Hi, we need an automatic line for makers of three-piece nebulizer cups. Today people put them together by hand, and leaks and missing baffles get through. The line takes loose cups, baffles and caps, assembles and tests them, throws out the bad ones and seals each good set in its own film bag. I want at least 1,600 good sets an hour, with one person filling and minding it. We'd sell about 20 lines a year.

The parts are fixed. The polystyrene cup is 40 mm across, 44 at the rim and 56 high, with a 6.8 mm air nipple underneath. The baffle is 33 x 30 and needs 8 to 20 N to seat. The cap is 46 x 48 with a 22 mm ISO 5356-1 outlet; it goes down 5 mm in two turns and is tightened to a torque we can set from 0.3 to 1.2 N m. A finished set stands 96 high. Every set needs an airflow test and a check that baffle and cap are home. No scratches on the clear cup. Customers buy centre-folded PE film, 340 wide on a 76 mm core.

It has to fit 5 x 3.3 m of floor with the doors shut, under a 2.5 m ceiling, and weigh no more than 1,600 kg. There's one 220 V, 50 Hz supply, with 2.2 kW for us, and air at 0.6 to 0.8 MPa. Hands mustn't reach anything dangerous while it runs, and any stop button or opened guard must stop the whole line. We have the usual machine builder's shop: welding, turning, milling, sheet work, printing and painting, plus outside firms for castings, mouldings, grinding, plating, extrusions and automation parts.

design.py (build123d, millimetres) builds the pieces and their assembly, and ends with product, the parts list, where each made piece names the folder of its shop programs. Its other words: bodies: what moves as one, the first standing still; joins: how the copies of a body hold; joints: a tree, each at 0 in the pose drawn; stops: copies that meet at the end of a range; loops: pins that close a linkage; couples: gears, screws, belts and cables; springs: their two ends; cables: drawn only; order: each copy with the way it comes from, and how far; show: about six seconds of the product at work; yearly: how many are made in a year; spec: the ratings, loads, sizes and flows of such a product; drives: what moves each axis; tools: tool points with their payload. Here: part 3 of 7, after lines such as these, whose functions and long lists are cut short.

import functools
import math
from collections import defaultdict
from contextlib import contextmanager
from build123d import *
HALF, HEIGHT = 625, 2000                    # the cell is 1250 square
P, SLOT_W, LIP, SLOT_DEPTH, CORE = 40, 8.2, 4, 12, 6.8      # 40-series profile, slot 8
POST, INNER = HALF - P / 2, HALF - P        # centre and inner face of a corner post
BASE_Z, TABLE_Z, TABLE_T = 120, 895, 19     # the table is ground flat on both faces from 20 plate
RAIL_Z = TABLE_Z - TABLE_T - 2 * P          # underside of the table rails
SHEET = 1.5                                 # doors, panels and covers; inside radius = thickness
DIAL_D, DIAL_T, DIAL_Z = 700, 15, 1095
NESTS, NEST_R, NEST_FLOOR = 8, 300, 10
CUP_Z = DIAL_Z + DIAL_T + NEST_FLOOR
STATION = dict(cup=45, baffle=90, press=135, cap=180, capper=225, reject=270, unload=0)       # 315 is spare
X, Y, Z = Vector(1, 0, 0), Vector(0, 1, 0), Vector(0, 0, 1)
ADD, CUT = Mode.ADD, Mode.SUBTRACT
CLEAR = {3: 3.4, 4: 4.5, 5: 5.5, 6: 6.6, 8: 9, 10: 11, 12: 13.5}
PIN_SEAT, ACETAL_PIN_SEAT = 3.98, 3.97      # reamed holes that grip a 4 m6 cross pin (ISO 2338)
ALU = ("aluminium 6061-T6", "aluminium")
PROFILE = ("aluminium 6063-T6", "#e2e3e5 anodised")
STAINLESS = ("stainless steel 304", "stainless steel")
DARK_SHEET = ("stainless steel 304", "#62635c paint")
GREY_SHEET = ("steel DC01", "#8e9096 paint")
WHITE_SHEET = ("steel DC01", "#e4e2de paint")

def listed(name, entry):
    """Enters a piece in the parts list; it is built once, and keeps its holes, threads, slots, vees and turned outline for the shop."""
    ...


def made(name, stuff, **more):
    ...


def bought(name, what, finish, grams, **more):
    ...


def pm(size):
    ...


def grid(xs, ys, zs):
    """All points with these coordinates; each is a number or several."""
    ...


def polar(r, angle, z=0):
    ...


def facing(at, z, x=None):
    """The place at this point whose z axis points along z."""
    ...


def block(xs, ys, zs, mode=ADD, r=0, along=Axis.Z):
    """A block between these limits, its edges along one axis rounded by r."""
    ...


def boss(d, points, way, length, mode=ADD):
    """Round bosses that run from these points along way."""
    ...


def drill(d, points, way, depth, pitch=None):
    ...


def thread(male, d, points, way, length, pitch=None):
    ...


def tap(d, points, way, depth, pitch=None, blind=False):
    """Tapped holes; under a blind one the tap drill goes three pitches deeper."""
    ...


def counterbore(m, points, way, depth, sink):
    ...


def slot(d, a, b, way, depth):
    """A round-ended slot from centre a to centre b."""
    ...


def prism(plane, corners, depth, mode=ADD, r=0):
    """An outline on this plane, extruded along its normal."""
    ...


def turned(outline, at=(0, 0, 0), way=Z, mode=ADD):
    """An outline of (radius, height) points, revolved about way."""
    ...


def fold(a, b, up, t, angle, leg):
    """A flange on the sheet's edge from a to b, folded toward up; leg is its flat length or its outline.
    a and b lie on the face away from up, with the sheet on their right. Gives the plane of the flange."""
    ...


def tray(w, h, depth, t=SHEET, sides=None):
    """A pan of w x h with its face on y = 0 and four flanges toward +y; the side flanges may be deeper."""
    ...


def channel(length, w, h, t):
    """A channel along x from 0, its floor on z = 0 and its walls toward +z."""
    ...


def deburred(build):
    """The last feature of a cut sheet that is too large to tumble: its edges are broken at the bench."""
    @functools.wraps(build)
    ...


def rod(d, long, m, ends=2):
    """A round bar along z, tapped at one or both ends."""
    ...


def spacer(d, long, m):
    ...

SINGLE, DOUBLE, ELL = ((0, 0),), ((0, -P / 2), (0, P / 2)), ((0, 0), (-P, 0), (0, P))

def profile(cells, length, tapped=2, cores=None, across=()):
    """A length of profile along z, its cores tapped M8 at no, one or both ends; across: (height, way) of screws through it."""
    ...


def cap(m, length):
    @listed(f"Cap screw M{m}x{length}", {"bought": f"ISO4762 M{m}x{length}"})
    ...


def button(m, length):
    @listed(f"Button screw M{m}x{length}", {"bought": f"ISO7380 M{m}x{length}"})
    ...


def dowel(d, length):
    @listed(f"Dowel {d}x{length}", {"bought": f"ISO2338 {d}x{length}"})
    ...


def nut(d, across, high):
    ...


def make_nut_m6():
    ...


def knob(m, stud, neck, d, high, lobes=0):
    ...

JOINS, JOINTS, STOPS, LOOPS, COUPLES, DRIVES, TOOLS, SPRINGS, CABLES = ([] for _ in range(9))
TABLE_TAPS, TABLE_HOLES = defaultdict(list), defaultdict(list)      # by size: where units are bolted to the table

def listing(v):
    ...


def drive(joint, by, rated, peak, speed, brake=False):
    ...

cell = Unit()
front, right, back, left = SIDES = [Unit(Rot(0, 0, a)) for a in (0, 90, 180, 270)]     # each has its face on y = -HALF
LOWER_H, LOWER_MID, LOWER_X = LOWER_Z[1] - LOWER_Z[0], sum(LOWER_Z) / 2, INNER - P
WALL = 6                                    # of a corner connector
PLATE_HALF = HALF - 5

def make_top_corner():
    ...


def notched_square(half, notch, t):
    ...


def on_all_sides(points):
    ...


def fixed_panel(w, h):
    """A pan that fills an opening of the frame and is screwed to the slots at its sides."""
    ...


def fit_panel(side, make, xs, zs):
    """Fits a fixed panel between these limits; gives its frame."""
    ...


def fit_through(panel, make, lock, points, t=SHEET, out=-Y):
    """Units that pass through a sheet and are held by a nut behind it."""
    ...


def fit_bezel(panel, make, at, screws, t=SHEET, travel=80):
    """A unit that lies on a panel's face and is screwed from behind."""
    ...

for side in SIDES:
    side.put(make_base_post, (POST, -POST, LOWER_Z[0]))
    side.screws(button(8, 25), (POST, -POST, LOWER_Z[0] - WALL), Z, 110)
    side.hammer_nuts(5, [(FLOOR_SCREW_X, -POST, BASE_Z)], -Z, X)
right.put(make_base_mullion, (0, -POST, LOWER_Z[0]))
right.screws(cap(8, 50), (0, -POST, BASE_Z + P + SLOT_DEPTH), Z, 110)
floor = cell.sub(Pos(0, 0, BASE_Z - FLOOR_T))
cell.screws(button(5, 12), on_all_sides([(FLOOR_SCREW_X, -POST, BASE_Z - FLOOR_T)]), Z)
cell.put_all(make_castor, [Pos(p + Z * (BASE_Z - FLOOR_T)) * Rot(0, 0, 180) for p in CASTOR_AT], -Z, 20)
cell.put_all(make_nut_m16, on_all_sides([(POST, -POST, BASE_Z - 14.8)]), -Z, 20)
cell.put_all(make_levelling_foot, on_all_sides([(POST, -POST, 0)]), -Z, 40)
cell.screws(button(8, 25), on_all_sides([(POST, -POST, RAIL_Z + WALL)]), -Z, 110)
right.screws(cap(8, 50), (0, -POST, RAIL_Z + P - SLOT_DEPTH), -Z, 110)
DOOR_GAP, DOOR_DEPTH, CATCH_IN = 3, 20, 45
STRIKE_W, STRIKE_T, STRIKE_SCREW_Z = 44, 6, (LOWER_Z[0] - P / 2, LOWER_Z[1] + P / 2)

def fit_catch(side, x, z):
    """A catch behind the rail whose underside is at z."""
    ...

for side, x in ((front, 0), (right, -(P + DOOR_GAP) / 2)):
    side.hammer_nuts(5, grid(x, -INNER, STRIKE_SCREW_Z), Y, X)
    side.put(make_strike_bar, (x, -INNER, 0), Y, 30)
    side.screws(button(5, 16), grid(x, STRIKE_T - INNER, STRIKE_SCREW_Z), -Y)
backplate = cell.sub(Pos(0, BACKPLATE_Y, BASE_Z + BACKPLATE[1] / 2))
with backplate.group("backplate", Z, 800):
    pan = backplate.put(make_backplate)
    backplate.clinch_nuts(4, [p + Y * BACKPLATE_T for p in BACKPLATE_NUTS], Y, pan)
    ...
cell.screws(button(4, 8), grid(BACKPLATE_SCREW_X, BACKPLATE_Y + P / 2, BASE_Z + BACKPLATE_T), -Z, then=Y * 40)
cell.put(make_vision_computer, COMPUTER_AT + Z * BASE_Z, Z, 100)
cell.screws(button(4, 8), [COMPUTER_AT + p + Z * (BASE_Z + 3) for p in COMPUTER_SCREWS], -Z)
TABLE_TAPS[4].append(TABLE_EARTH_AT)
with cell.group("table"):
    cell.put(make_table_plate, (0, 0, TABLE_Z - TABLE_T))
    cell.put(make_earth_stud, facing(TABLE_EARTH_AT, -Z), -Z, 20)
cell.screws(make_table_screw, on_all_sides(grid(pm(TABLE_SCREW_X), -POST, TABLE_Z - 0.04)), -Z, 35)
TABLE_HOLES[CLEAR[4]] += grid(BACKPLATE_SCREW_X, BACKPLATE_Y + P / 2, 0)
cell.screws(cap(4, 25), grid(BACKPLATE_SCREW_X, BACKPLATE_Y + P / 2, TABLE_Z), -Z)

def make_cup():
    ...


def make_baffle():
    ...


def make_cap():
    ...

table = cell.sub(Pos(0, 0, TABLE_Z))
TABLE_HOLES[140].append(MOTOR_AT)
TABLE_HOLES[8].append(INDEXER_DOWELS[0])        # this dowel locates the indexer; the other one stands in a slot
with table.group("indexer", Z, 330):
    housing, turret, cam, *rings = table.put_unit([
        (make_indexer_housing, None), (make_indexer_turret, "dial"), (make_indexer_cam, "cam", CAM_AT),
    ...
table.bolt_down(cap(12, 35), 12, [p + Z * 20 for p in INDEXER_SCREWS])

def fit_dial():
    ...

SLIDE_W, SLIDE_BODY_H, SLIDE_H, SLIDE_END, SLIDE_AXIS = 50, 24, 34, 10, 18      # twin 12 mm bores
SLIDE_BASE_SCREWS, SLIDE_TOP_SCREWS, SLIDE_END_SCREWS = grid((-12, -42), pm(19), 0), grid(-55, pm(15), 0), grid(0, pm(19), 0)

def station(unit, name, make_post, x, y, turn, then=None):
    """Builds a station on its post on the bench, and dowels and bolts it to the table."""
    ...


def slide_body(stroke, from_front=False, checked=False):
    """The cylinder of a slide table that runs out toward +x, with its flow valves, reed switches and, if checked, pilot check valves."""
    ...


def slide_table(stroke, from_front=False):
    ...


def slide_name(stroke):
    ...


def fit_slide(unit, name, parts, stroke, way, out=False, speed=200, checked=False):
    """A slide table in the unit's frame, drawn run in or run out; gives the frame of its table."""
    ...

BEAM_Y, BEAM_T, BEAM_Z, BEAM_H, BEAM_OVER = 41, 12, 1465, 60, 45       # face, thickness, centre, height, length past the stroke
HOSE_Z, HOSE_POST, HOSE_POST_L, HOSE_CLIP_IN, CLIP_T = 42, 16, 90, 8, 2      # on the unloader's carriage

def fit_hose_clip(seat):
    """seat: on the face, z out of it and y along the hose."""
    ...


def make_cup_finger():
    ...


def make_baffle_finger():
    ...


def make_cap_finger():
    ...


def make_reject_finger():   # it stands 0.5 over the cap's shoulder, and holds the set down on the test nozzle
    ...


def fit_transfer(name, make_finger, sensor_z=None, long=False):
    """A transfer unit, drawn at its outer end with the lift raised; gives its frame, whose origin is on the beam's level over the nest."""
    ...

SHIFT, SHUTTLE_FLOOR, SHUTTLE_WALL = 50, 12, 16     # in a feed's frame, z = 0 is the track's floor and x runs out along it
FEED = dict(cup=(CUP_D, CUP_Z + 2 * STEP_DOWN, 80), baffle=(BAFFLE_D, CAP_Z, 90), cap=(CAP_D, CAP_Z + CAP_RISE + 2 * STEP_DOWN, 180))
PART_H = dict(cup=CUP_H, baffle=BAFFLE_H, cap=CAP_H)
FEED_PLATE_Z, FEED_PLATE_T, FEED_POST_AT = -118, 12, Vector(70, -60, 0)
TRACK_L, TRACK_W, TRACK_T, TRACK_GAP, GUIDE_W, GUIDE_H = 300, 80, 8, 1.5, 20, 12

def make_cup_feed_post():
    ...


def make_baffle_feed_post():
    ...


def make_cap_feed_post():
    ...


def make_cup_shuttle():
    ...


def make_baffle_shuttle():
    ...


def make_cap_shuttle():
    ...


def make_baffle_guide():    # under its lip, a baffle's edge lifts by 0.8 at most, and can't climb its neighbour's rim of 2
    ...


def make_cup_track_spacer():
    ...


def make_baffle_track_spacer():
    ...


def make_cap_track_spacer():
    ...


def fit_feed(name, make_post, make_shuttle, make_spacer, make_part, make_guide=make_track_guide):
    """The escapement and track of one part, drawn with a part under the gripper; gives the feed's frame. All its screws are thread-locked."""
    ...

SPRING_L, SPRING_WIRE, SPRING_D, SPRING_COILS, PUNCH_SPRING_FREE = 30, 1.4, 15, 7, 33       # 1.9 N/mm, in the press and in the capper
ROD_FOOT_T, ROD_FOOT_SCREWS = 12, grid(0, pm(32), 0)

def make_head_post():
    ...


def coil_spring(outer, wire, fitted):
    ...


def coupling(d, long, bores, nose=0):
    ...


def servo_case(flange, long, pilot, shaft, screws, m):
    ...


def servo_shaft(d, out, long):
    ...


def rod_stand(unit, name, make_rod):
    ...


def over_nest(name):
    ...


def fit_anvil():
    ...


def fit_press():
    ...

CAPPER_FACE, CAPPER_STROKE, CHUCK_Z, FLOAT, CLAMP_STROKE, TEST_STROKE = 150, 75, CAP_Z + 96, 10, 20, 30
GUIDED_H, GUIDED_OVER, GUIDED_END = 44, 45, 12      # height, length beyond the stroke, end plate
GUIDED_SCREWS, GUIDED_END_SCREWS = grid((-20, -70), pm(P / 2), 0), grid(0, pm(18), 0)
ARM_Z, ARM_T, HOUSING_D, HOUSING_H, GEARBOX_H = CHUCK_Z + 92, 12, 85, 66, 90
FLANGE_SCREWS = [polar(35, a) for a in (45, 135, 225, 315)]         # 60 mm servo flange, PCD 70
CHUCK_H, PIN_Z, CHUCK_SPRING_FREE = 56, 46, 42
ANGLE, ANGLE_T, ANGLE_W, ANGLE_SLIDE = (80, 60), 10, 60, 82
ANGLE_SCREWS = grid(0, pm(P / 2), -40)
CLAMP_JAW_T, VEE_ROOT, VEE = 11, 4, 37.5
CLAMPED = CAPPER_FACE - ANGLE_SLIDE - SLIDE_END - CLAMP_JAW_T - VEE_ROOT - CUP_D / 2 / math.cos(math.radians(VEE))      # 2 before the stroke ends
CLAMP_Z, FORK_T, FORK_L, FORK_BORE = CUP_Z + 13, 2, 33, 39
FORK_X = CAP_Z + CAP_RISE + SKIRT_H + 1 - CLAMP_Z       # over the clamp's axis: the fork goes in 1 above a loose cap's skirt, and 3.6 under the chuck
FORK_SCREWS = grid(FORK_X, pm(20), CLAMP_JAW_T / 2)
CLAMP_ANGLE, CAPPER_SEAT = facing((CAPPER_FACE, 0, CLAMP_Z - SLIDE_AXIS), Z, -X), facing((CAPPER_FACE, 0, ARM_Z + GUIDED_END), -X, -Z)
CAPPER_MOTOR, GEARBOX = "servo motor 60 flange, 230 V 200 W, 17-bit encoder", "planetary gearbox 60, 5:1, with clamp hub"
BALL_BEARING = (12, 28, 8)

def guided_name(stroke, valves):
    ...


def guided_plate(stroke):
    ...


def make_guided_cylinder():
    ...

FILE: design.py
@bought("Guided plate", guided_name(CAPPER_STROKE, "pilot check valves"), "steel", 720)
def make_guided_plate():
    return guided_plate(CAPPER_STROKE)


def fit_guided(unit, name, parts, checked=False):
    """Gives the two copies that meet at the ends of the stroke."""
    pair = unit.put_unit([(parts[0], None), (parts[1], name)], travel=30)
    unit.screws(cap(6, 55), [p + Z * GUIDED_H for p in GUIDED_SCREWS], -Z)
    drive(name, pair, 200, 290, 300, brake=checked)
    return pair[::-1]


ARM_SCREWS = [p + X * (CAPPER_FACE - GUIDED_H / 2) for p in GUIDED_END_SCREWS]


@made("Capper arm", ALU)
def make_capper_arm():
    with BuildPart() as part:
        block((-44, CAPPER_FACE - 4), pm(44), (-ARM_T, 0), r=10)
        drill(24, (0, 0, 0), -Z, ARM_T)         # its rim holds the lower bearing in
        drill(CLEAR[5], FLANGE_SCREWS, -Z, ARM_T)
        drill(CLEAR[6], ARM_SCREWS, -Z, ARM_T)
    return part.part


@made("Spindle housing", ALU)
def make_spindle_housing():
    r, seat, deep = HOUSING_D / 2, BALL_BEARING[1] / 2, 2 * BALL_BEARING[2]
    with BuildPart() as part:
        turned([(seat + 0.5, 0), (r - 1, 0), (r, 1), (r, HOUSING_H - 1), (r - 1, HOUSING_H), (25.5, HOUSING_H), (25, HOUSING_H - 0.5),
                (25, deep + 2.5), (12, deep + 2.5), (12, deep), (seat, deep), (seat, 0.5)])
        tap(5, FLANGE_SCREWS, Z, 13, blind=True)
        tap(5, [p + Z * HOUSING_H for p in FLANGE_SCREWS], -Z, 13, blind=True)
        drill(20, (0, -r, 38), Y, r)            # for the coupling's key
    return part.part


@listed("Bearing outer ring", {"bought": "BEARING 6001"})
def make_bearing_outer_ring():
    with BuildPart() as part:
        boss(BALL_BEARING[1], (0, 0, 0), Z, BALL_BEARING[2])
        drill(17.3, (0, 0, 0), Z, BALL_BEARING[2])
    return part.part


@listed("Bearing inner ring", {"bought": "BEARING 6001"})
def make_bearing_inner_ring():
    with BuildPart() as part:
        boss(17.1, (0, 0, 0), Z, BALL_BEARING[2])
        drill(BALL_BEARING[0], (0, 0, 0), Z, BALL_BEARING[2])
    return part.part


SPINDLE_PIN = CHUCK_Z + PIN_Z - ARM_Z


@made("Spindle", ("stainless steel 303", "stainless steel"))
def make_spindle():
    collar, tip = CHUCK_Z + CHUCK_H + SPRING_L - ARM_Z, SPINDLE_PIN - 8
    with BuildPart() as part:
        turned([(0, tip), (4.48, tip), (4.98, tip + 0.5), (4.98, collar), (8, collar), (8, 0), (6, 0), (6, 33.5), (5.5, 34), (0, 34)])
        slot(4.1, (0, -5, SPINDLE_PIN), (0, -5, SPINDLE_PIN + FLOAT), Y, 10)
    return part.part


@made("Chuck", ALU)
def make_chuck():
    with BuildPart() as part:
        turned([(23, 0), (26, 0), (26.5, 0.5), (26.5, 31), (25.5, 32), (12, 32), (12, CHUCK_H - 0.5), (11.5, CHUCK_H), (5, CHUCK_H), (5, 28), (16, 28), (16, 12),
                (23, 12)])
        drill(PIN_SEAT, (0, -12, PIN_Z), Y, 24)
    return part.part


@bought("Chuck insert", "capping chuck insert, polyurethane, 46 x 12", "#c98a2a rubber", 9, material="TPU")
def make_chuck_insert():    # it grips the cap's dome, and leaves the skirt free for the stripper fork
    with BuildPart() as part:
        turned([(20.6, 0), (22.95, 0), (22.95, 12), (17, 12), (19.1, 1.5)])
    return part.part


@made("Chuck spring", ("stainless steel 304", "stainless steel"))
def make_chuck_spring():
    return coil_spring(SPRING_D, SPRING_WIRE, SPRING_L)


@bought("Capper coupling", "clamp coupling 12 x 14", "aluminium", 60)
def make_capper_coupling():
    return coupling(30, 38, (12, 14), 3)


@bought("Gearbox", GEARBOX, "aluminium", 750)
def make_gearbox():
    with BuildPart() as part:
        boss(58, (0, 0, 0), Z, GEARBOX_H)
        block(pm(30), pm(30), (0, 8), r=3)
        block(pm(30), pm(30), (GEARBOX_H - 14, GEARBOX_H), r=3)
        boss(49.95, (0, 0, 0), -Z, 3)
        drill(14.1, (0, 0, -3), Z, 30)
        drill(44, (0, 0, 25), Z, GEARBOX_H)
        drill(50, (0, 0, GEARBOX_H - 4), Z, 4)
        drill(CLEAR[5], FLANGE_SCREWS, Z, 8)
        tap(5, [p + Z * GEARBOX_H for p in FLANGE_SCREWS], -Z, 14)
    return part.part


@bought("Gearbox carrier", GEARBOX, "steel", 220)
def make_gearbox_carrier():
    with BuildPart() as part:
        turned([(0, -30), (7, -30), (7, 25.1), (21.9, 25.1), (21.9, 50), (6.1, 50), (6.1, 34), (0, 34)])
    return part.part


@bought("Gearbox sun", GEARBOX, "steel", 90)
def make_gearbox_sun():
    with BuildPart() as part:
        turned([(0, 35), (6, 35), (6, 52), (13, 52), (13, 82), (7, 82), (7, 58), (0, 58)])
        block((0, 13), pm(0.5), (62, 82), CUT)
    return part.part


@bought("Capper motor", CAPPER_MOTOR, "#1e1f22 paint", 850)
def make_capper_motor():
    return servo_case(60, 110, 50, 14, FLANGE_SCREWS, 5)


@bought("Capper motor shaft", CAPPER_MOTOR, "steel", 220)
def make_capper_motor_shaft():
    return servo_shaft(14, 30, 110)


@made("Slide bracket", ALU)
def make_slide_bracket():
    with BuildPart() as part:
        block((0, ANGLE[0]), pm(ANGLE_W / 2), (-ANGLE_T, 0))
        block((0, ANGLE_T), pm(ANGLE_W / 2), (-ANGLE[1], 0))
        drill(CLEAR[5], [p + X * ANGLE_SLIDE for p in SLIDE_BASE_SCREWS], -Z, ANGLE_T)
        drill(CLEAR[6], ANGLE_SCREWS, X, ANGLE_T)
    return part.part


@bought("Clamp cylinder", slide_name(CLAMP_STROKE), "aluminium", 190)
def make_clamp_cylinder():
    return slide_body(CLAMP_STROKE)


@bought("Clamp table", slide_name(CLAMP_STROKE), "#c8cacc paint", 130)
def make_clamp_table():
    return slide_table(CLAMP_STROKE)


@bought("Test cylinder", slide_name(TEST_STROKE), "aluminium", 215)
def make_test_cylinder():
    return slide_body(TEST_STROKE)


@bought("Test table", slide_name(TEST_STROKE), "#c8cacc paint", 145)
def make_test_table():
    return slide_table(TEST_STROKE)


@made("Clamp jaw", ALU)
def make_clamp_jaw():
    with BuildPart() as part:
        block((-9, FORK_X), pm(28), (0, CLAMP_JAW_T), r=3)
        counterbore(5, [p + Z * CLAMP_JAW_T for p in SLIDE_END_SCREWS], -Z, CLAMP_JAW_T, 5.5)
        tap(4, FORK_SCREWS, -X, 12, blind=True)
    return part.part


@made("Stripper fork", STAINLESS)
def make_stripper_fork():
    with BuildPart() as part:
        block((FORK_X, FORK_X + FORK_T), pm(28), (0, FORK_L), r=3, along=Axis.X)
        boss(FORK_BORE, (FORK_X, 0, round(CAPPER_FACE - ANGLE_SLIDE - SLIDE_END - CLAMPED, 1)), X, FORK_T, CUT)
        drill(CLEAR[4], FORK_SCREWS, X, FORK_T)
    return part.part


@bought("Clamp pad", "vee pad 28 x 18, 105 degrees, polyurethane 60 Shore A", "#c98a2a rubber", 6, material="TPU")
def make_clamp_pad():
    tip = VEE_ROOT + 14 * math.tan(math.radians(VEE))
    with BuildPart() as part:
        prism(Plane.YZ.offset(-9), [(-14, 0), (14, 0), (14, tip), (0, VEE_ROOT), (-14, tip)], 18)
    return part.part


NOZZLE_L = DIAL_Z - 1 - TABLE_Z - ANGLE_SLIDE - SLIDE_END
TEST_PORT = Vector(12, 0, NOZZLE_L - 53)


@made("Test nozzle", ALU)
def make_test_nozzle():
    with BuildPart() as part:
        turned([(0, 0), (25, 0), (25, 8), (14, 8), (14, NOZZLE_L - 45), (9, NOZZLE_L - 45), (9, NOZZLE_L - 1), (8, NOZZLE_L), (6, NOZZLE_L), (6, NOZZLE_L - 8),
                   (0, NOZZLE_L - 8)])
        drill(6, (0, 0, NOZZLE_L), -Z, 57)
        slot(10, (14, -8, TEST_PORT.Z), (14, 8, TEST_PORT.Z), -X, 14 - TEST_PORT.X)        # a flat for the fitting's sealing ring
        tap(5, TEST_PORT, -X, 11)
        drill(CLEAR[5], SLIDE_END_SCREWS, Z, 8)
    return part.part


@bought("Nozzle seal", "silicone sleeve 12.8 x 6 x 8", "#d9603a rubber", 1, material="silicone")
def make_nozzle_seal():     # the nozzle's bore squeezes its wall by 12 %; with the cup's 6.8 nipple in it, by 24 %
    with BuildPart() as part:
        turned([(3, 0), (6.4, 0), (6.4, 8), (4, 8), (3, 7)])
    return part.part


@bought("Air fitting", "push-in fitting M5 for 4 mm tube, with sealing ring", "brass", 4)
def make_air_fitting():
    with BuildPart() as part:
        turned([(1.25, -5), (2.5, -5), (2.5, 0), (4, 0), (4, 14), (2, 14), (2, 3), (1.25, 3)])
        thread(True, 5, (0, 0, 0), -Z, 5)
    return part.part

@contextmanager
def bracket_slide(unit, name, parts, stroke, way, travel):
    """A slide table on an angle; gives the frame of its end plate, z pointing ahead."""
    with unit.group(f"{name} unit", way, travel):
        unit.put(make_slide_bracket)
        moving = fit_slide(unit.sub(Pos(ANGLE_SLIDE, 0, 0)), name, parts, stroke, Z)
        unit.screws(cap(5, 16), [p + Vector(ANGLE_SLIDE, 0, -ANGLE_T) for p in SLIDE_BASE_SCREWS], Z)
        yield moving.sub(facing((SLIDE_END, 0, SLIDE_AXIS), X, Z))


def fit_capper():
    unit = over_nest("capper")
    head, chuck = unit.sub(Pos(0, 0, ARM_Z), "capper lift"), unit.sub(Pos(0, 0, CHUCK_Z), "chuck")
    spindle = head.sub(body="capper spindle")
    with station(unit, "capper station", make_head_post, CAPPER_FACE + P / 2, 0, 0):
        angle = unit.sub(CLAMP_ANGLE)
        angle.hammer_nuts(6, ANGLE_SCREWS, X, Z)
        with bracket_slide(angle, "cup clamp", (make_clamp_cylinder, make_clamp_table), CLAMP_STROKE, X, 40) as end:
            jaw = end.put(make_clamp_jaw)
            end.screws(button(5, 14), [p + Z * (CLAMP_JAW_T - 5.5) for p in SLIDE_END_SCREWS], -Z, 25)
            JOINS.append([end.put(make_clamp_pad, Z * CLAMP_JAW_T, Z, 20), jaw, "glue"])
            end.put(make_stripper_fork, way=X, travel=20)
            end.screws(cap(4, 12), [p + X * FORK_T for p in FORK_SCREWS], -X)
        angle.screws(cap(6, 20), [p + X * ANGLE_T for p in ANGLE_SCREWS], -X)
        seat = unit.sub(CAPPER_SEAT)
        seat.hammer_nuts(6, GUIDED_SCREWS, Z, X)
        ends = fit_guided(seat, "capper lift", (make_guided_cylinder, make_guided_plate), checked=True)
        seat.joint("capper lift", "slide", "frame", (0, 0, GUIDED_H / 2), X, (0, CAPPER_STROKE), [ends] * 2)
        with head.group("capper head", -X, 100):
            housing = head.put(make_spindle_housing)
            rings = [head.put_unit([(make_bearing_outer_ring, None), (make_bearing_inner_ring, spindle.body)], Z * z, -Z, 30) for z in (BALL_BEARING[2], 0)]
            head.put(make_capper_arm, way=-Z)
            head.screws(cap(5, 20), [p - Z * ARM_T for p in FLANGE_SCREWS], Z)
            shaft = spindle.put(make_spindle, way=-Z)
            clamp = spindle.put(make_capper_coupling, Z * 2 * BALL_BEARING[2])
            _, carrier, sun = head.put_unit([(make_gearbox, None), (make_gearbox_carrier, spindle.body), (make_gearbox_sun, "capper rotor")], Z * HOUSING_H)
            for p in FLANGE_SCREWS:
                head.screws(cap(5, 16), p + Z * (HOUSING_H + 8), -Z, then=p)
            motor = head.put_unit([(make_capper_motor, None), (make_capper_motor_shaft, "capper rotor")], Z * (HOUSING_H + GEARBOX_H))
            head.screws(cap(5, 16), [p + Z * (HOUSING_H + GEARBOX_H + 6) for p in FLANGE_SCREWS], -Z)
            spring = spindle.put(make_chuck_spring, Z * (CHUCK_Z + CHUCK_H - ARM_Z), -Z, 50)
            bell = chuck.put(make_chuck, way=-Z)
            pin = chuck.put(dowel(4, 24), facing((0, -12, PIN_Z), Y), -Y, 30)
            insert = chuck.put(make_chuck_insert, way=-Z, travel=20)
        head.screws(cap(6, 20), [p - Z * ARM_T for p in ARM_SCREWS], Z)
    JOINS.extend([[clamp, shaft, "clamp"], [clamp, carrier, "clamp"], [sun, motor[1], "clamp"], [pin, bell, "press"], [insert, bell, "glue"]])
    # seats K7 and k5; the arm shuts the outer rings in, the collar and the coupling the inner ones
    JOINS.extend(join for outer, inner in rings for join in ([outer, housing, "press"], [inner, shaft, "press"]))
    head.joint("capper spindle", "hinge", "capper lift", (0, 0, 8), -Z)
    head.joint("capper rotor", "hinge", "capper lift", (0, 0, HOUSING_H + GEARBOX_H), -Z)
    chuck.joint("chuck", "slide", "capper spindle", (0, 0, PIN_Z), Z, (0, FLOAT), [(pin, shaft)] * 2)
    SPRINGS.append({"copy": spring, "from": ["chuck", listing(chuck.point(Z * CHUCK_H))], "to": ["capper spindle", listing(chuck.point(Z * (CHUCK_H + SPRING_L)))]})
    COUPLES.append({"follows": "capper rotor", "drive": "capper spindle", "ratio": 5, "between": [sun, carrier], "unit": True})
    drive("capper spindle", motor, 3, 9, 1800)      # 0.64 N m x 5; the drive limits the torque to 0.3 to 1.2 N m
    return unit


def fit_test_head():
    angle = cell.sub(Rot(0, 0, STATION["reject"]) * facing((NEST_R - SLIDE_AXIS, 0, TABLE_Z), X, Z))
    with bracket_slide(angle, "test head", (make_test_cylinder, make_test_table), TEST_STROKE, Z, 150) as end:
        nozzle = end.put(make_test_nozzle)
        end.screws(cap(5, 16), [p + Z * 8 for p in SLIDE_END_SCREWS], -Z)
        JOINS.append([end.put(make_nozzle_seal, Z * (NOZZLE_L - 8), Z, 20), nozzle, "press"])
        end.put(make_air_fitting, facing(TEST_PORT, X), X, 10)
    TABLE_TAPS[6] += [angle.point(p) for p in ANGLE_SCREWS]
    angle.screws(cap(6, 20), [p + X * ANGLE_T for p in ANGLE_SCREWS], -X)
    return angle


# ================================================================ cameras, valves and reject chute
CAMERA_Z, CAMERA_PLATE_T, CAMERA_SCREWS = CUP_Z + 30, 10, grid((-45, -25), 0, 0)
MANIFOLD_AT, MANIFOLD_SCREWS = (Vector(330, -525, 0), Vector(-420, 500, 0)), grid(pm(122), 0, 0)
CHUTE_SLOPE, CHUTE, CHUTE_LEG_R, CHUTE_LEG_H, CHUTE_T = 37, (420, 100, 45), 555, 112, 3
CHUTE_SCREWS, CHUTE_CHEEK_T = grid(20, pm(32), 0), 2
GROMMET_AT = dict(unload=Vector(430, 140, 0), cup=Vector(205, 400, 0), baffle=Vector(-140, 430, 0), press=Vector(-345, 345, 0), cap=Vector(-430, -140, 0),
                  capper=Vector(-385, -385, 0), reject=Vector(140, -430, 0), gauge=Vector(470, -330, 0),
                  operator=Vector(520, -440, 0), screens=Vector(535, 430, 0), valves=Vector(300, -440, 0))
GROMMET_AT["far valves"] = Vector(-500, 400, 0)


@made("Camera rod", ALU)
def make_camera_rod():
    return rod(25, CAMERA_Z - CAMERA_PLATE_T - TABLE_Z - ROD_FOOT_T, 8)


@made("Camera plate", ALU)
def make_camera_plate():
    with BuildPart() as part:
        block((-55, 15), pm(15), (-CAMERA_PLATE_T, 0), r=5)
        drill(CLEAR[8], (0, 0, 0), -Z, CAMERA_PLATE_T)
        drill(CLEAR[4], CAMERA_SCREWS, -Z, CAMERA_PLATE_T)
    return part.part


@bought("Camera", "GigE camera with C-mount lens and ring light, 24 V 8 W", "#1e1f22 paint", 320)
def make_camera():
    with BuildPart() as part:
        block((-57, -15), pm(14.5), (0, 29), r=2, along=Axis.X)
        turned([(0, 0), (12.7, 0), (12.7, 5), (15, 5), (15, 30), (33, 30), (33, 46), (18, 46), (13, 36), (0, 36)], (-57, 0, 14.5), -X)
        tap(4, CAMERA_SCREWS, Z, 8)
    return part.part


def fit_camera(name, turn, distance):
    unit = over_nest(name).sub(Rot(0, 0, turn) * Pos(distance, 0, 0))
    with rod_stand(unit, f"{name} camera", make_camera_rod):
        unit.put(make_camera_plate, Z * CAMERA_Z)
        unit.screws(cap(8, 25), Z * CAMERA_Z, -Z)
        unit.put(make_camera, Z * CAMERA_Z)
        unit.screws(cap(4, 16), [p + Z * (CAMERA_Z - CAMERA_PLATE_T) for p in CAMERA_SCREWS], Z)
    return unit


@bought("Valve manifold", "valve manifold, twelve 5/2 valves 24 V 1 W each, 0.7 MPa, with test regulator and flow sensor", "#3a3a38 plastic", 1700)
def make_valve_manifold():
    with BuildPart() as part:
        block(pm(130), pm(40), (0, 8))
        block(pm(112), pm(40), (0, 26))
        with Locations((0, 0, 42)):
            with GridLocations(18, 1, 12, 1):
                Box(15, 76, 32)
        drill(CLEAR[5], MANIFOLD_SCREWS, Z, 8)
    return part.part


@bought("Grommet", "snap-in cable bush for a 40 mm hole", "black plastic", 8)
def make_grommet():
    with BuildPart() as part:
        turned([(17, -TABLE_T), (20, -TABLE_T), (20, 0), (23, 0), (23, 3), (17, 3)])
    return part.part


@made("Reject chute", ("stainless steel 304", "#a9713c paint"))
@deburred
def make_reject_chute():
    with BuildPart() as part:
        channel(*CHUTE, SHEET)
    return part.part


@made("Chute leg", STAINLESS)
def make_chute_leg():
    with BuildPart() as part:
        y = CHUTE[1] / 2 - 2 * SHEET
        block((0, CHUTE_T), pm(y), (2 * CHUTE_T, CHUTE_LEG_H))
        fold((0, y, 2 * CHUTE_T), (0, -y, 2 * CHUTE_T), X, CHUTE_T, 90, 34)
        fold((CHUTE_T, y, CHUTE_LEG_H), (CHUTE_T, -y, CHUTE_LEG_H), -X, CHUTE_T, 90 - CHUTE_SLOPE, 40)
        drill(CLEAR[5], CHUTE_SCREWS, Z, CHUTE_T)
    return part.part


@made("Chute cheek", STAINLESS)
@deburred
def make_chute_cheek():     # it stays the chute's wall on the table, and a key reaches the leg's screws under it
    with BuildPart() as part:
        prism(Plane.XZ.offset(-CHUTE_CHEEK_T), [(135, 35), (64, 0), (42, 0), (30, 58), (-30, 58), (-50, 175)], CHUTE_CHEEK_T, r=4)
    return part.part


def fit_chute():
    leg = cell.sub(Rot(0, 0, STATION["reject"]) * Pos(CHUTE_LEG_R, 0, TABLE_Z))
    with leg.group("chute", X, 150):
        stay = leg.put(make_chute_leg)
        chute = leg.put(make_reject_chute, Pos(-CHUTE_T, 0, CHUTE_LEG_H) * Rot(0, CHUTE_SLOPE, 0) * Pos(-195, 0, 2 * CHUTE_T))
        cheeks = [leg.put(make_chute_cheek, Y * min(way.Y * CHUTE[1] / 2, way.Y * (CHUTE[1] / 2 + CHUTE_CHEEK_T)), way, 20) for way in (Y, -Y)]
    JOINS.extend([chute, other, "weld"] for other in (stay, *cheeks))     # spot welds
    leg.bolt_down(button(5, 12), 5, [p + Z * CHUTE_T for p in CHUTE_SCREWS])


TABLE_HOLES[40] += GROMMET_AT.values()
JOINS += [[bush, "Table plate-1", "press"] for bush in table.put_all(make_grommet, GROMMET_AT.values(), Z, 30)]        # their ribs snap into the holes
test_head = fit_test_head()
fit_anvil()
fit_dial()
feeds = dict(cup=fit_feed("cup", make_cup_feed_post, make_cup_shuttle, make_cup_track_spacer, make_cup),
             baffle=fit_feed("baffle", make_baffle_feed_post, make_baffle_shuttle, make_baffle_track_spacer, make_baffle, make_baffle_guide),
             cap=fit_feed("cap", make_cap_feed_post, make_cap_shuttle, make_cap_track_spacer, make_cap))
cameras = dict(press=fit_camera("press", 50, 225), gauge=fit_camera("reject", 80, 360))      # both look before the reject is picked
press, capper = fit_press(), fit_capper()
transfers = dict(cup=fit_transfer("cup", make_cup_finger, FEED["cup"][1] + 20), baffle=fit_transfer("baffle", make_baffle_finger, FEED["baffle"][1] + 10),
                 cap=fit_transfer("cap", make_cap_finger, FEED["cap"][1] + 10), reject=fit_transfer("reject", make_reject_finger),
                 unload=fit_transfer("unload", make_cap_finger, long=True))
fit_chute()
for at in MANIFOLD_AT:
    table.put(make_valve_manifold, at)
    table.bolt_down(cap(5, 20), 5, [at + p + Z * 8 for p in MANIFOLD_SCREWS])


# ================================================================ guard, doors and operator's side
GUARD_Z = (RAIL_Z + 2 * P, HEIGHT - P)
GUARD_H = GUARD_Z[1] - GUARD_Z[0]
SILL_Z, FEED_SILL_Z = 1130, 1260            # centres of the mid rails
MULLION_X, PIER_X = 280, -245               # along the operator's side
MONITOR_Z, SHELF_Z, TOUCH_Z = 1540, 1210, 1205      # tops of the rails there
PANE_T, ROOF_HALF = 5, HALF - 8
GUSSET, GUSSET_T, GUSSET_HOLE = 40, 5, 24
UPPER_Z = (SILL_Z + P / 2, GUARD_Z[1])
UPPER_DOOR = (INNER - P / 2 - 2 * DOOR_GAP, UPPER_Z[1] - UPPER_Z[0] - 2 * DOOR_GAP)
FRONT_DOOR = (LOWER_X - 1.5 * DOOR_GAP, LOWER_H - 2 * DOOR_GAP)
SIDE_DOOR = (LOWER_X - P / 2 - 2 * DOOR_GAP, FRONT_DOOR[1])
WINDOW, WINDOW_R, WINDOW_LAP, WINDOW_T = (295, 590), 45, 15, 4
UPPER_HINGE_Z, LOWER_HINGE_Z, HINGE_T, HINGE_SCREW_Z, DOOR_SWING = 275, 205, 6, 14, 110
HINGE_SCREW_X = P / 2 + DOOR_GAP / 2
PULL_IN, PULL_SCREWS, LOCK_IN, LOCK_SCREWS = 65, grid(0, 0, pm(54)), 60, grid(0, 0, pm(24))
KEEPER_IN, KEEPER_SCREWS, TONGUE_Y, TONGUE_L = 43, grid(pm(12), 12, 0), P + STRIKE_T + 0.5, 50
MONITOR, MONITOR_AT = (560, 345), Vector(-10, 0, 5)
TOUCH, TOUCH_AT, PANEL_KNOB_AT = (245, 160), Vector(0, 0, -22), Vector(112, 0, -185)
USB_AT, USB_SCREWS = Vector(-362, 0, 72), grid(0, 0, pm(25))
BEACON_AT = Vector(500, 555, 0)
KEYBOARD_X, KEYBOARD_SLOPE, KEYBOARD_TRAY, KEYBOARD_SCREWS = -430, 40, (380, 205), grid(pm(150), 0, 0)
SHELF, SHELF_T, BUTTON_BOX, BUTTON_BOX_X = (175, 175), 3, (230, 240, 70), -445
STOP_AT, START_AT = Vector(34, 0, -80), grid((-60, 34), 0, 0)
REGULATOR_X = -520
HOSE_ARM_T, HOSE_ARM_L, HOSE_ARM_SCREWS = 6, 75, grid(pm(P / 2), 0, 0)       # from the pier's middle


@made("Guard post", PROFILE)
def make_guard_post():
    return profile(SINGLE, GUARD_H)


@made("Near guard post", PROFILE)
def make_near_guard_post():
    return profile(SINGLE, GUARD_H, across=[(z - P / 2 - GUARD_Z[0], X) for z in (MONITOR_Z, SHELF_Z)])


@made("Far guard post", PROFILE)
def make_far_guard_post():
    return profile(SINGLE, GUARD_H, across=[(TOUCH_Z - P / 2 - GUARD_Z[0], -X)])


@made("Guard rail", PROFILE)
def make_guard_rail():
    return profile(SINGLE, 2 * INNER)


@made("Door rail", PROFILE)
def make_door_rail():
    return profile(SINGLE, 2 * INNER, across=[(INNER, Y)])


@made("Monitor head rail", PROFILE)
def make_monitor_head_rail():
    return profile(SINGLE, 2 * INNER, across=[(INNER + MULLION_X, Y)])


@made("Door mullion", PROFILE)
def make_door_mullion():
    return profile(SINGLE, UPPER_Z[1] - UPPER_Z[0])


@made("Side mullion", PROFILE)
def make_side_mullion():
    return profile(SINGLE, GUARD_Z[1] - TABLE_Z, across=[(TOUCH_Z - P / 2 - TABLE_Z, X)])


@made("Pier", PROFILE)
def make_pier():
    return profile(DOUBLE, MONITOR_Z - TABLE_Z, 0, across=[(z - P / 2 - TABLE_Z, Y) for z in (MONITOR_Z, SHELF_Z)])


@made("Shelf rail", PROFILE)
def make_shelf_rail():
    return profile(SINGLE, INNER + PIER_X - P)


@made("Touch screen rail", PROFILE)
def make_touch_screen_rail():
    return profile(SINGLE, INNER - MULLION_X - P / 2)


@made("Hose arm", ALU)
def make_hose_arm():        # the unloader's bundle hangs from it, level with the middle of the stroke
    with BuildPart() as part:
        block((-P + 5, HOSE_ARM_L + HOSE_CLIP_IN), (0, HOSE_ARM_T), pm(10), r=3, along=Axis.Y)
        drill(CLEAR[5], HOSE_ARM_SCREWS, Y, HOSE_ARM_T)
        tap(5, X * HOSE_ARM_L, Y, HOSE_ARM_T)
    return part.part


@bought("Gusset", "die-cast corner bracket 40 x 40 x 28", "aluminium", 32)
def make_gusset():
    with BuildPart() as part:
        prism(Plane.XZ.offset(-14), [(0, 0), (GUSSET, 0), (GUSSET, GUSSET_T), (GUSSET_T, GUSSET), (0, GUSSET)], 28)
        block((GUSSET_T, GUSSET), pm(11), (GUSSET_T, GUSSET), CUT)
        drill(CLEAR[6], (GUSSET_HOLE, 0, 0), Z, GUSSET_T)
        drill(CLEAR[6], (0, 0, GUSSET_HOLE), X, GUSSET_T)
    return part.part


def fit_gusset(side, x, z, out):
    """A gusset on a post's face: on the table, or under a rail."""
    on_table = z == TABLE_Z
    corner = side.sub(facing((x, -POST, z), Z if on_table else -Z, out))
    corner.hammer_nuts(6, [(0, 0, GUSSET_HOLE)], X, Z)
    if not on_table:
        corner.hammer_nuts(6, [(GUSSET_HOLE, 0, 0)], Z, X)
    corner.put(make_gusset, way=(X + Z).normalized(), travel=30)
    corner.screws(cap(6, 16), (GUSSET_T, 0, GUSSET_HOLE), -X, 45)
    if on_table:
        corner.bolt_down(cap(6, 16), 6, [(GUSSET_HOLE, 0, GUSSET_T)])
    else:
        corner.screws(cap(6, 16), (GUSSET_HOLE, 0, GUSSET_T), -Z, 45)


PANE_SCREWS = grid((-500, 0, 500), 0, (FEED_SILL_Z, HEIGHT - P / 2))


@made("Guard pane", ("acrylic", "clear"))
def make_guard_pane():
    with BuildPart() as part:
        block(pm(INNER - 1), (-PANE_T, 0), (-15, HEIGHT - P / 2 - FEED_SILL_Z + 15), r=5, along=Axis.Y)
        drill(CLEAR[6], [p - Z * FEED_SILL_Z for p in PANE_SCREWS], -Y, PANE_T)
    return part.part


FEED_PANE_Z = (GUARD_Z[0] + 4, FEED_SILL_Z - 17)
FEED_PANE_SCREWS = grid(pm(POST), 0, (GUARD_Z[0] + 60, FEED_SILL_Z - 40))


def feed_pane(side, names):
    """It shuts a feeders' side below the mid rail; each window is filled by a feed, and opens into that feeder's cover."""
    with BuildPart() as part:
        block(pm(PLATE_HALF), (-PANE_T, 0), FEED_PANE_Z, r=5, along=Axis.Y)
        drill(CLEAR[6], FEED_PANE_SCREWS, -Y, PANE_T)
        for name in names:
            start, way = (side.at.inverse() * feeds[name].at * Pos(0, -SHIFT, 0)).position, polar(1, FEED[name][2] - side.at.orientation.Z)
            run = (-HALF - start.Y) / way.Y
            x, low = round(start.X + run * way.X), FEED_PLATE_Z - FEED_PLATE_T if run < TRACK_L - 40 else -TRACK_T - 24
            block((x - 52, x + 52), (-PANE_T, 0), (start.Z + low - 4, start.Z + PART_H[name] + 11), CUT, 4, Axis.Y)
    return part.part


@made("Back feed pane", ("acrylic", "clear"))
def make_back_feed_pane():
    return feed_pane(back, ("cup", "baffle"))


@made("Left feed pane", ("acrylic", "clear"))
def make_left_feed_pane():
    return feed_pane(left, ("cap",))


SIDE_PANE_Z = (GUARD_Z[0] + 4, TOUCH_Z - P / 2 - 3)
SIDE_PANE_SCREWS = grid((MULLION_X, POST), 0, (GUARD_Z[0] + 60, TOUCH_Z - 65))


@made("Side pane", ("acrylic", "clear"))
def make_side_pane():       # it shuts the gap under the touch screen
    with BuildPart() as part:
        block((MULLION_X - P / 2 + 2, PLATE_HALF), (-PANE_T, 0), SIDE_PANE_Z, r=5, along=Axis.Y)
        drill(CLEAR[6], SIDE_PANE_SCREWS, -Y, PANE_T)
    return part.part


@made("Roof", WHITE_SHEET)
@deburred
def make_roof():
    with BuildPart() as part:
        notched_square(ROOF_HALF, INNER - 1, SHEET)
        drill(CLEAR[5], on_all_sides(grid(pm(400), -POST, 0)), Z, SHEET)
        drill(16.5, BEACON_AT, Z, SHEET)
    return part.part


@bought("Beacon", "signal beacon 24 V 3 W, three colours, on a pole", "#f4f4f4 plastic", 260)
def make_beacon():
    with BuildPart() as part:
        turned([(0, -12), (8, -12), (8, 0), (20, 0), (20, 20), (9, 24), (9, 125), (0, 125)])
        thread(True, 16, (0, 0, 0), -Z, 12, 1.5)
        with Locations((0, 0, 155)):
            Sphere(36)
    return part.part


def hinge_screws(size, hinge_z, leaf):
    """The screws of a door's two hinges, in their frame leaves (1) or their door leaves (-1)."""
    return grid(size[0] / 2 + DOOR_GAP / 2 + leaf * HINGE_SCREW_X, 0, [z + s for z in pm(hinge_z) for s in pm(HINGE_SCREW_Z)])


def door(size, hinge_z):
    """A pan hinged along its +x edge."""
    tray(*size, DOOR_DEPTH)
    drill(CLEAR[5], hinge_screws(size, hinge_z, -1), Y, SHEET)
    for way in (Z, -Z):     # for the keeper, whichever hand the door is hung
        drill(CLEAR[4], [p + X * (KEEPER_IN - size[0] / 2) - way * size[1] / 2 for p in KEEPER_SCREWS], way, SHEET)


def pull_opening(size):
    pull = X * (PULL_IN - size[0] / 2)
    block((pull.X - 14, pull.X + 14), (0, SHEET), pm(46), CUT, 3, Axis.Y)
    drill(CLEAR[4], [pull + p for p in PULL_SCREWS], Y, SHEET)


@made("Upper door", GREY_SHEET)
@deburred
def make_upper_door():
    with BuildPart() as part:
        door(UPPER_DOOR, UPPER_HINGE_Z)
        block(pm(WINDOW[0] / 2), (0, SHEET), pm(WINDOW[1] / 2), CUT, WINDOW_R, Axis.Y)
        pull_opening(UPPER_DOOR)
    return part.part


def lower_door(size):
    with BuildPart() as part:
        door(size, LOWER_HINGE_Z)
        drill(CLEAR[4], [X * (LOCK_IN - size[0] / 2) + p for p in LOCK_SCREWS], Y, SHEET)
        drill(20, X * (LOCK_IN - size[0] / 2), Y, SHEET)
    return part.part


@made("Front door", DARK_SHEET)
@deburred
def make_front_door():
    return lower_door(FRONT_DOOR)


@made("Side door", DARK_SHEET)
@deburred
def make_side_door():
    return lower_door(SIDE_DOOR)


@made("Window", ("acrylic", "#0f5cc8 clear plastic"))
def make_window():
    with BuildPart() as part:
        block(pm(WINDOW[0] / 2 + WINDOW_LAP), (0, WINDOW_T), pm(WINDOW[1] / 2 + WINDOW_LAP), r=WINDOW_R + WINDOW_LAP, along=Axis.Y)
    return part.part


@bought("Door pull", "recessed door pull 120 x 36", "#22252d plastic", 30)
def make_door_pull():
    with BuildPart() as part:
        block(pm(18), (-8, 0), pm(60), r=6, along=Axis.Y)
        block(pm(13.5), (0, 16), pm(45.5), r=3, along=Axis.Y)
        block(pm(11), (-8, 14), pm(43), CUT, 3, Axis.Y)
        tap(4, PULL_SCREWS, -Y, 7)
    return part.part


LOCK = "mechanical cabinet pull with key lock and quarter-turn tongue"


@bought("Door lock", LOCK, "chrome", 110)
def make_door_lock():
    with BuildPart() as part:
        block(pm(12), (-8, 0), pm(36), r=11, along=Axis.Y)
        boss(18, (0, -8, 20), -Y, 6)
        boss(20, (0, -8, -18), -Y, 10)
        boss(19, (0, 0, 0), Y, TONGUE_Y - 0.1)
        block((-5, -2), (TONGUE_Y - 4, TONGUE_Y + 3), (6, 8))       # the tongue's stops
        block((6, 8), (TONGUE_Y - 4, TONGUE_Y + 3), (-5, -2))
        drill(8.05, Y * TONGUE_Y, -Y, 30)
        tap(4, LOCK_SCREWS, -Y, 7)
    return part.part


@bought("Lock tongue", LOCK, "zinc steel", 30)
def make_lock_tongue():     # unlocked; a quarter turn puts it behind the strike bar
    with BuildPart() as part:
        block(pm(6), (TONGUE_Y, TONGUE_Y + 3), (-TONGUE_L, 0))
        boss(11.9, Y * TONGUE_Y, Y, 3)
        boss(8, Y * TONGUE_Y, -Y, 29.9)
    return part.part


@bought("Door keeper", "steel keeper with coded actuator for the magnetic door catch", "zinc steel", 40)
def make_door_keeper():
    with BuildPart() as part:
        block(pm(20), (5, DOOR_DEPTH), (-20, 0), r=2, along=Axis.X)
        tap(4, KEEPER_SCREWS, -Z, 9)
    return part.part


HINGE = "zinc die-cast hinge 60 x 50 with 110 degree stop"


@bought("Hinge frame leaf", HINGE, "#f0f0f0 paint", 45)
def make_hinge_frame_leaf():
    with BuildPart() as part:
        block((0, 30), (0, HINGE_T), pm(25))
        prism(Plane.XY.offset(-12), [(0, 0), (11, 0), tuple(polar(11, DOOR_SWING - 180))[:2]], 24)
        drill(12.4, (0, 0, -12.1), Z, 24.2)
        boss(12, grid(0, 0, (-25, 12.1)), Z, 12.9)
        boss(5, (0, 0, -25), Z, 50)
        drill(CLEAR[5], grid(HINGE_SCREW_X, 0, pm(HINGE_SCREW_Z)), Y, HINGE_T)
    return part.part


@bought("Hinge door leaf", HINGE, "#f0f0f0 paint", 40)
def make_hinge_door_leaf():
    with BuildPart() as part:
        block((-30, 0), (0, HINGE_T), pm(25))
        drill(12.4, grid(0, 0, (-25, 12)), Z, 13)
        boss(12, (0, 0, -12), Z, 24)
        drill(5.1, (0, 0, -12), Z, 24)
        tap(5, grid(-HINGE_SCREW_X, 0, pm(HINGE_SCREW_Z)), Y, HINGE_T)
    return part.part


def fit_lock(leaf, name):
    barrel = fit_bezel(leaf, make_door_lock, (0, 0, 0), LOCK_SCREWS)
    tongue = leaf.sub(body=name).put(make_lock_tongue, way=Y, travel=40)
    leaf.joint(name, "hinge", leaf.body, Y * (TONGUE_Y - 15), Y, (0, 90), [(tongue, barrel)] * 2, holds_by=[tongue, barrel])


def fit_keeper(seat):
    """seat: on the sheet's inner face, z out through it."""
    keeper = seat.put(make_door_keeper, way=Y, travel=25)
    seat.screws(button(4, 8), [p + Z * SHEET for p in KEEPER_SCREWS], -Z)
    return keeper


@contextmanager
def hung_door(frame, name, make, size, hinge_z, keeper_at, catch):
    """Builds a door with its hinges and keeper on the bench, and screws it to its jamb; gives its frame and its pan.
    It swings by hand; the catch's magnet holds its steel keeper, whose code closes the safety switch."""
    leaf, pin = frame.sub(body=name), Vector(size[0] / 2 + DOOR_GAP / 2, -HINGE_T, 0)
    with frame.group(name, -Y):
        pan = leaf.put(make, way=-Y)
        for z in pm(hinge_z):
            hinge = frame.put_unit([(make_hinge_frame_leaf, None), (make_hinge_door_leaf, name)], pin + Z * z, -Y)
        leaf.screws(button(5, 8), [p + Y * SHEET for p in hinge_screws(size, hinge_z, -1)], -Y)
        keeper = fit_keeper(leaf.sub(keeper_at))
        yield leaf, pan
    frame.screws(button(5, 16), [p - Y * HINGE_T for p in hinge_screws(size, hinge_z, 1)], Y)
    frame.joint(name, "hinge", "frame", pin, Z, (0, DOOR_SWING), [(keeper, catch), hinge[::-1]], holds_by="hand")


def fit_door(name, side, make, size, hinge_z, jamb, zs, catch):
    """Hangs a door of the cell on the jamb at this x."""
    hand = math.copysign(1, jamb)
    frame = side.sub(facing((jamb - hand * (DOOR_GAP + size[0] / 2), -HALF, sum(zs) / 2), Z * hand, X * hand))
    head = facing((KEEPER_IN - size[0] / 2, 0, hand * (size[1] / 2 - SHEET)), Z * hand, X * hand)
    frame.hammer_nuts(5, hinge_screws(size, hinge_z, 1), -Y, Z)
    with hung_door(frame, name, make, size, hinge_z, head, catch) as (leaf, pan):
        if make is make_upper_door:
            JOINS.append([leaf.put(make_window, (0, SHEET, 0), Y), pan, "glue"])       # acrylic foam tape
            fit_bezel(leaf, make_door_pull, X * (PULL_IN - size[0] / 2), PULL_SCREWS)
        else:
            fit_lock(leaf.sub(Pos(LOCK_IN - size[0] / 2, 0, 0)), f"{name} lock")


def bezel_screws(size):
    return grid(pm(size[0] / 2 - 8), 0, pm(size[1] / 2 - 30))


def screen_opening(size, at):
    block((at.X - size[0] / 2 + 18, at.X + size[0] / 2 - 18), (0, SHEET), (at.Z - size[1] / 2 + 12, at.Z + size[1] / 2 - 12), CUT, 2, Axis.Y)
    drill(CLEAR[4], [at + p for p in bezel_screws(size)], Y, SHEET)


def screen_case(size, picture, deep, keys=()):
    with BuildPart() as part:
        block(pm(size[0] / 2), (-10, 0), pm(size[1] / 2), r=5, along=Axis.Y)
        block(pm(size[0] / 2 - 19), (0, deep), pm(size[1] / 2 - 13), r=2, along=Axis.Y)
        block(pm(picture[0] / 2), (-10, -7), pm(picture[1] / 2), CUT)
        for x in keys:
            block((x - 7, x + 7), (-12, -10), (16 - size[1] / 2, 26 - size[1] / 2), r=2, along=Axis.Y)
        tap(4, bezel_screws(size), -Y, 8)
    return part.part


def screen_glass(picture):
    with BuildPart() as part:
        block(pm(picture[0] / 2), (-9, -7), pm(picture[1] / 2))
    return part.part


MONITOR_NAME, MONITOR_PICTURE = "panel monitor 22 inch 24 V 25 W", (500, 260)
TOUCH_NAME, TOUCH_PICTURE = "touch screen 9 inch 24 V 10 W", (190, 108)


@bought("Monitor", MONITOR_NAME, "#2a2a2e plastic", 3800)
def make_monitor():
    return screen_case(MONITOR, MONITOR_PICTURE, 40, range(0, 81, 20))


@bought("Monitor glass", MONITOR_NAME, "#66666c plastic", 600)
def make_monitor_glass():
    return screen_glass(MONITOR_PICTURE)


@bought("Touch screen", TOUCH_NAME, "#2a2a2e plastic", 850)
def make_touch_screen():
    return screen_case(TOUCH, TOUCH_PICTURE, 36)


@bought("Touch glass", TOUCH_NAME, "#f2f2f2 plastic", 100)
def make_touch_glass():
    return screen_glass(TOUCH_PICTURE)


@made("Monitor panel", WHITE_SHEET)
@deburred
def make_monitor_panel():
    with BuildPart() as part:
        fixed_panel(INNER + MULLION_X - P / 2, GUARD_Z[1] - MONITOR_Z)
        screen_opening(MONITOR, MONITOR_AT)
        slot(8, *grid((170, 260), 0, -188), Y, SHEET)       # vent
        drill(24, USB_AT, Y, SHEET)
        drill(CLEAR[4], [USB_AT + p for p in USB_SCREWS], Y, SHEET)
    return part.part


@made("Touch screen panel", ("steel DC01", "#c4beb8 paint"))
@deburred
def make_touch_screen_panel():
    with BuildPart() as part:
        fixed_panel(INNER - MULLION_X - P / 2, GUARD_Z[1] - TOUCH_Z)
        screen_opening(TOUCH, TOUCH_AT)
        drill(CLEAR[6], PANEL_KNOB_AT, Y, SHEET)
    return part.part


@bought("Panel knob", "round knob 20 with stud M6 x 10", "black plastic", 7)
def make_panel_knob():
    return knob(6, 10, 5, 20, 10)


@bought("Service socket", "panel USB socket with flap", "#b9b7b2 plastic", 40)
def make_service_socket():
    with BuildPart() as part:
        block(pm(18), (-8, 0), pm(33), r=4, along=Axis.Y)
        block(pm(11), (-12, -8), pm(16), r=2, along=Axis.Y)
        boss(23, (0, 0, 0), Y, 25)
        tap(4, USB_SCREWS, -Y, 7)
    return part.part


KEYBOARD_TAB_X, KEYBOARD_TAB_HOLE = (-110, 110), 16

@made("Keyboard tray", STAINLESS)
@deburred
def make_keyboard_tray():
    x, deep = KEYBOARD_TRAY[0] / 2 - 2 * SHEET, KEYBOARD_TRAY[1]
    drop = deep * math.sin(math.radians(KEYBOARD_SLOPE)) - 10
    heel = polar(drop, 90 - KEYBOARD_SLOPE)
    cheek = [(8, 0), (deep - 5, 0), (deep - 5, 6), (heel.X + 0.3, heel.Y), (8, 8)]       # the heels bear on the post and the pier
    with BuildPart() as part:
        block(pm(x), (-deep, 0), (0, SHEET))
        tab = fold((-x, 0, 0), (x, 0, 0), Z, SHEET, 90 - KEYBOARD_SLOPE, 28)
        drill(CLEAR[5], [tab.from_local_coords((x + u, KEYBOARD_TAB_HOLE)) for u in KEYBOARD_TAB_X], tab.z_dir, SHEET)
        fold((x, -deep, 0), (-x, -deep, 0), Z, SHEET, 90, 14)
        fold((-x, -8, SHEET), (-x, 5 - deep, SHEET), -Z, SHEET, 90, [(u - 8, v) for u, v in cheek])
        fold((x, 5 - deep, SHEET), (x, -8, SHEET), -Z, SHEET, 90, [(deep - 5 - u, v) for u, v in cheek[::-1]])
        drill(CLEAR[4], [p - Y * (deep - 90) for p in KEYBOARD_SCREWS], Z, SHEET)
        drill(20, Y * (90 - deep), Z, SHEET)        # for the keyboard's plug
    return part.part


@bought("Keyboard", "industrial USB keyboard 5 V", "#252527 plastic", 750)
def make_keyboard():
    with BuildPart() as part:
        block(pm(180), pm(85), (0, 12), r=5)
        with Locations((-42, 0, 14)):
            with GridLocations(21, 24, 12, 6):
                Box(17, 19, 4)
        with Locations((132, 0, 14)):
            with GridLocations(21, 24, 4, 6):
                Box(17, 19, 4)
        tap(4, KEYBOARD_SCREWS, Z, 8)
    return part.part


SHELF_SCREWS = grid((-25, 65), 0, -P / 2)


@made("Mouse shelf", ("stainless steel 304", "#6a6c70 paint"))
@deburred
def make_mouse_shelf():
    x = SHELF[0] / 2
    with BuildPart() as part:
        block(pm(x), (-SHELF[1], -2 * SHELF_T), (-SHELF_T, 0))
        fold((x, -2 * SHELF_T, 0), (-x, -2 * SHELF_T, 0), -Z, SHELF_T, 90, 32)
        drill(CLEAR[5], SHELF_SCREWS, -Y, SHELF_T)
    return part.part


BOX_SCREWS, BOX_FEET = (grid(pm(80), P / 2, z) for z in pm(-BUTTON_BOX[1] / 2))
BOX_RISE = SHELF_Z - P - BUTTON_BOX[1] - TABLE_Z


@made("Button box", GREY_SHEET)
@deburred
def make_button_box():
    with BuildPart() as part:
        tray(*BUTTON_BOX)
        drill(22.5, [STOP_AT, *START_AT], Y, SHEET)         # 22 mm operators, IEC 60947-5-1
        drill(CLEAR[5], BOX_SCREWS, -Z, SHEET)
        drill(CLEAR[5], BOX_FEET, Z, SHEET)
    return part.part


@made("Box spacer", ALU)
def make_box_spacer():      # it takes a blow on the stop button into the table
    return spacer(16, BOX_RISE, 5)


def operator(outline):
    with BuildPart() as part:
        turned([(0, -34), (10, -34), (10, -12), (11, -12), (11, 0), *outline])
        thread(True, 22, (0, 0, 0), -Z, 12, 1)
    return part.part


@bought("Stop button", "emergency stop button 22 mm, two NC contacts, 24 V 3 A", "#e02a12 plastic", 60)
def make_stop_button():
    return operator([(15, 0), (15, 10), (11, 10), (11, 18), (22, 18), (22, 25), (14, 31), (0, 32)])


@bought("Push button", "lit push button 22 mm, 24 V 3 A", "#d8dad8 plastic", 35)
def make_push_button():
    return operator([(15, 0), (15, 9), (12, 9), (12, 12), (0, 12)])


@bought("Button nut", "ring nut M22 x 1", "black plastic", 3)
def make_button_nut():
    thread(False, 22, (0, 0, 0), Z, 6, 1)
    return nut(22, 27, 6)


@bought("Air unit", "lockable valve, filter regulator, pressure switch, soft-start and dump valve G1/4, 24 V, 1 MPa", "#e8e8e6 plastic", 900)
def make_air_unit():
    with BuildPart() as part:
        block(pm(55), (-14, 20), (0, 4))
        block(pm(25), (16, 20), (4, 100))
        block(pm(50), (-20, 16), (70, 110), r=4, along=Axis.X)
        boss(34, (0, -2, 12), Z, 58)
        boss(30, (0, -2, 110), Z, 34)
        boss(40, (0, -20, 90), -Y, 14)
        drill(CLEAR[5], grid(pm(45), 0, 0), Z, 4)
    return part.part


def fit_rail(side, make, x, z, up=Z, way=-Y):
    """A 40 x 40 rail along a side; a screw through it goes along up."""
    return side.put(make, facing((x, -POST, z), X, up.cross(X)), way)


right.put(make_near_guard_post, (-POST, -POST, GUARD_Z[0]))
right.put(make_far_guard_post, (POST, -POST, GUARD_Z[0]))
cell.put_all(make_guard_post, grid(-POST, pm(POST), GUARD_Z[0]))
for side in SIDES:
    fit_gusset(side, INNER, TABLE_Z, -X)
for side, make, z in ((front, make_door_rail, SILL_Z), (back, make_guard_rail, FEED_SILL_Z), (left, make_guard_rail, FEED_SILL_Z)):
    fit_rail(side, make, -INNER, z)
    fit_gusset(side, -INNER, z - P / 2, X)
    fit_gusset(side, INNER, z - P / 2, -X)
front.put(make_door_mullion, (0, -POST, UPPER_Z[0]), -Y)
front.screws(cap(8, 50), (0, -POST, SILL_Z - P / 2 + SLOT_DEPTH), Z, 70)
right.put(make_side_mullion, (MULLION_X, -POST, TABLE_Z), -Y)
fit_gusset(right, MULLION_X + P / 2, TABLE_Z, X)
right.put(make_pier, Pos(PIER_X, -POST, TABLE_Z) * Rot(0, 0, 90), -Y)
fit_gusset(right, PIER_X + P, TABLE_Z, X)
hose_arm = right.sub(Pos(PIER_X, -INNER, BEAM_Z + HOSE_Z))
fixed_clip = hose_arm.sub(facing((HOSE_ARM_L, HOSE_ARM_T, 0), Y, -Z))
hose_arm.hammer_nuts(5, HOSE_ARM_SCREWS, Y, Z)
hose_arm.put(make_hose_arm, way=Y, travel=20)
hose_arm.screws(button(5, 16), [p + Y * HOSE_ARM_T for p in HOSE_ARM_SCREWS], -Y)
fit_hose_clip(fixed_clip)
for z in (MONITOR_Z - P / 2, SHELF_Z - P / 2):
    fit_rail(right, make_shelf_rail, -INNER, z)
    right.screws(cap(8, 50), (SLOT_DEPTH - HALF, -POST, z), X, 70)
    right.screws(cap(8, 50), (PIER_X - SLOT_DEPTH, -POST, z), -X, 105)
fit_rail(right, make_touch_screen_rail, MULLION_X + P / 2, TOUCH_Z - P / 2)
right.screws(cap(8, 50), (MULLION_X - P / 2 + SLOT_DEPTH, -POST, TOUCH_Z - P / 2), X, 70)
right.screws(cap(8, 50), (HALF - SLOT_DEPTH, -POST, TOUCH_Z - P / 2), -X, 70)
for side, make in zip(SIDES, (make_door_rail, make_monitor_head_rail, make_guard_rail, make_guard_rail)):
    fit_rail(side, make, -INNER, HEIGHT - P / 2, -Z, Z)
front.screws(cap(8, 50), (0, -POST, HEIGHT - SLOT_DEPTH), -Z, 70)
right.screws(cap(8, 50), (MULLION_X, -POST, HEIGHT - SLOT_DEPTH), -Z, 70)
for side in SIDES:
    side.put(make_top_corner, facing((POST, -POST, HEIGHT), -Z, -Y))
    side.screws(button(8, 25), (POST, -POST, HEIGHT - P + WALL), -Z, 65)
    side.screws(button(8, 25), (INNER + WALL, -POST, HEIGHT - P / 2), -X, 65)
    side.screws(button(8, 25), (POST, -INNER - WALL, HEIGHT - P / 2), Y, 65)
upper_catches = [fit_catch(front, x, GUARD_Z[1]) for x in pm(P / 2 + CATCH_IN)]

monitor_panel = fit_panel(right, make_monitor_panel, (-INNER, MULLION_X - P / 2), (MONITOR_Z, GUARD_Z[1]))
touch_panel = fit_panel(right, make_touch_screen_panel, (MULLION_X + P / 2, INNER), (TOUCH_Z, GUARD_Z[1]))
for panel, parts, size, at in ((monitor_panel, (make_monitor, make_monitor_glass), MONITOR, MONITOR_AT),
                               (touch_panel, (make_touch_screen, make_touch_glass), TOUCH, TOUCH_AT)):
    JOINS.append([*panel.put_unit([(make, None) for make in parts], at, -Y), "glue"])      # the glass comes bonded
    panel.screws(button(4, 8), [at + p + Y * SHEET for p in bezel_screws(size)], -Y, 60)
fit_bezel(monitor_panel, make_service_socket, USB_AT, USB_SCREWS)
fit_through(touch_panel, make_panel_knob, make_nut_m6, [PANEL_KNOB_AT])

right.hammer_nuts(5, grid([REGULATOR_X + x for x in pm(45)], -POST, SHELF_Z), Z, X)
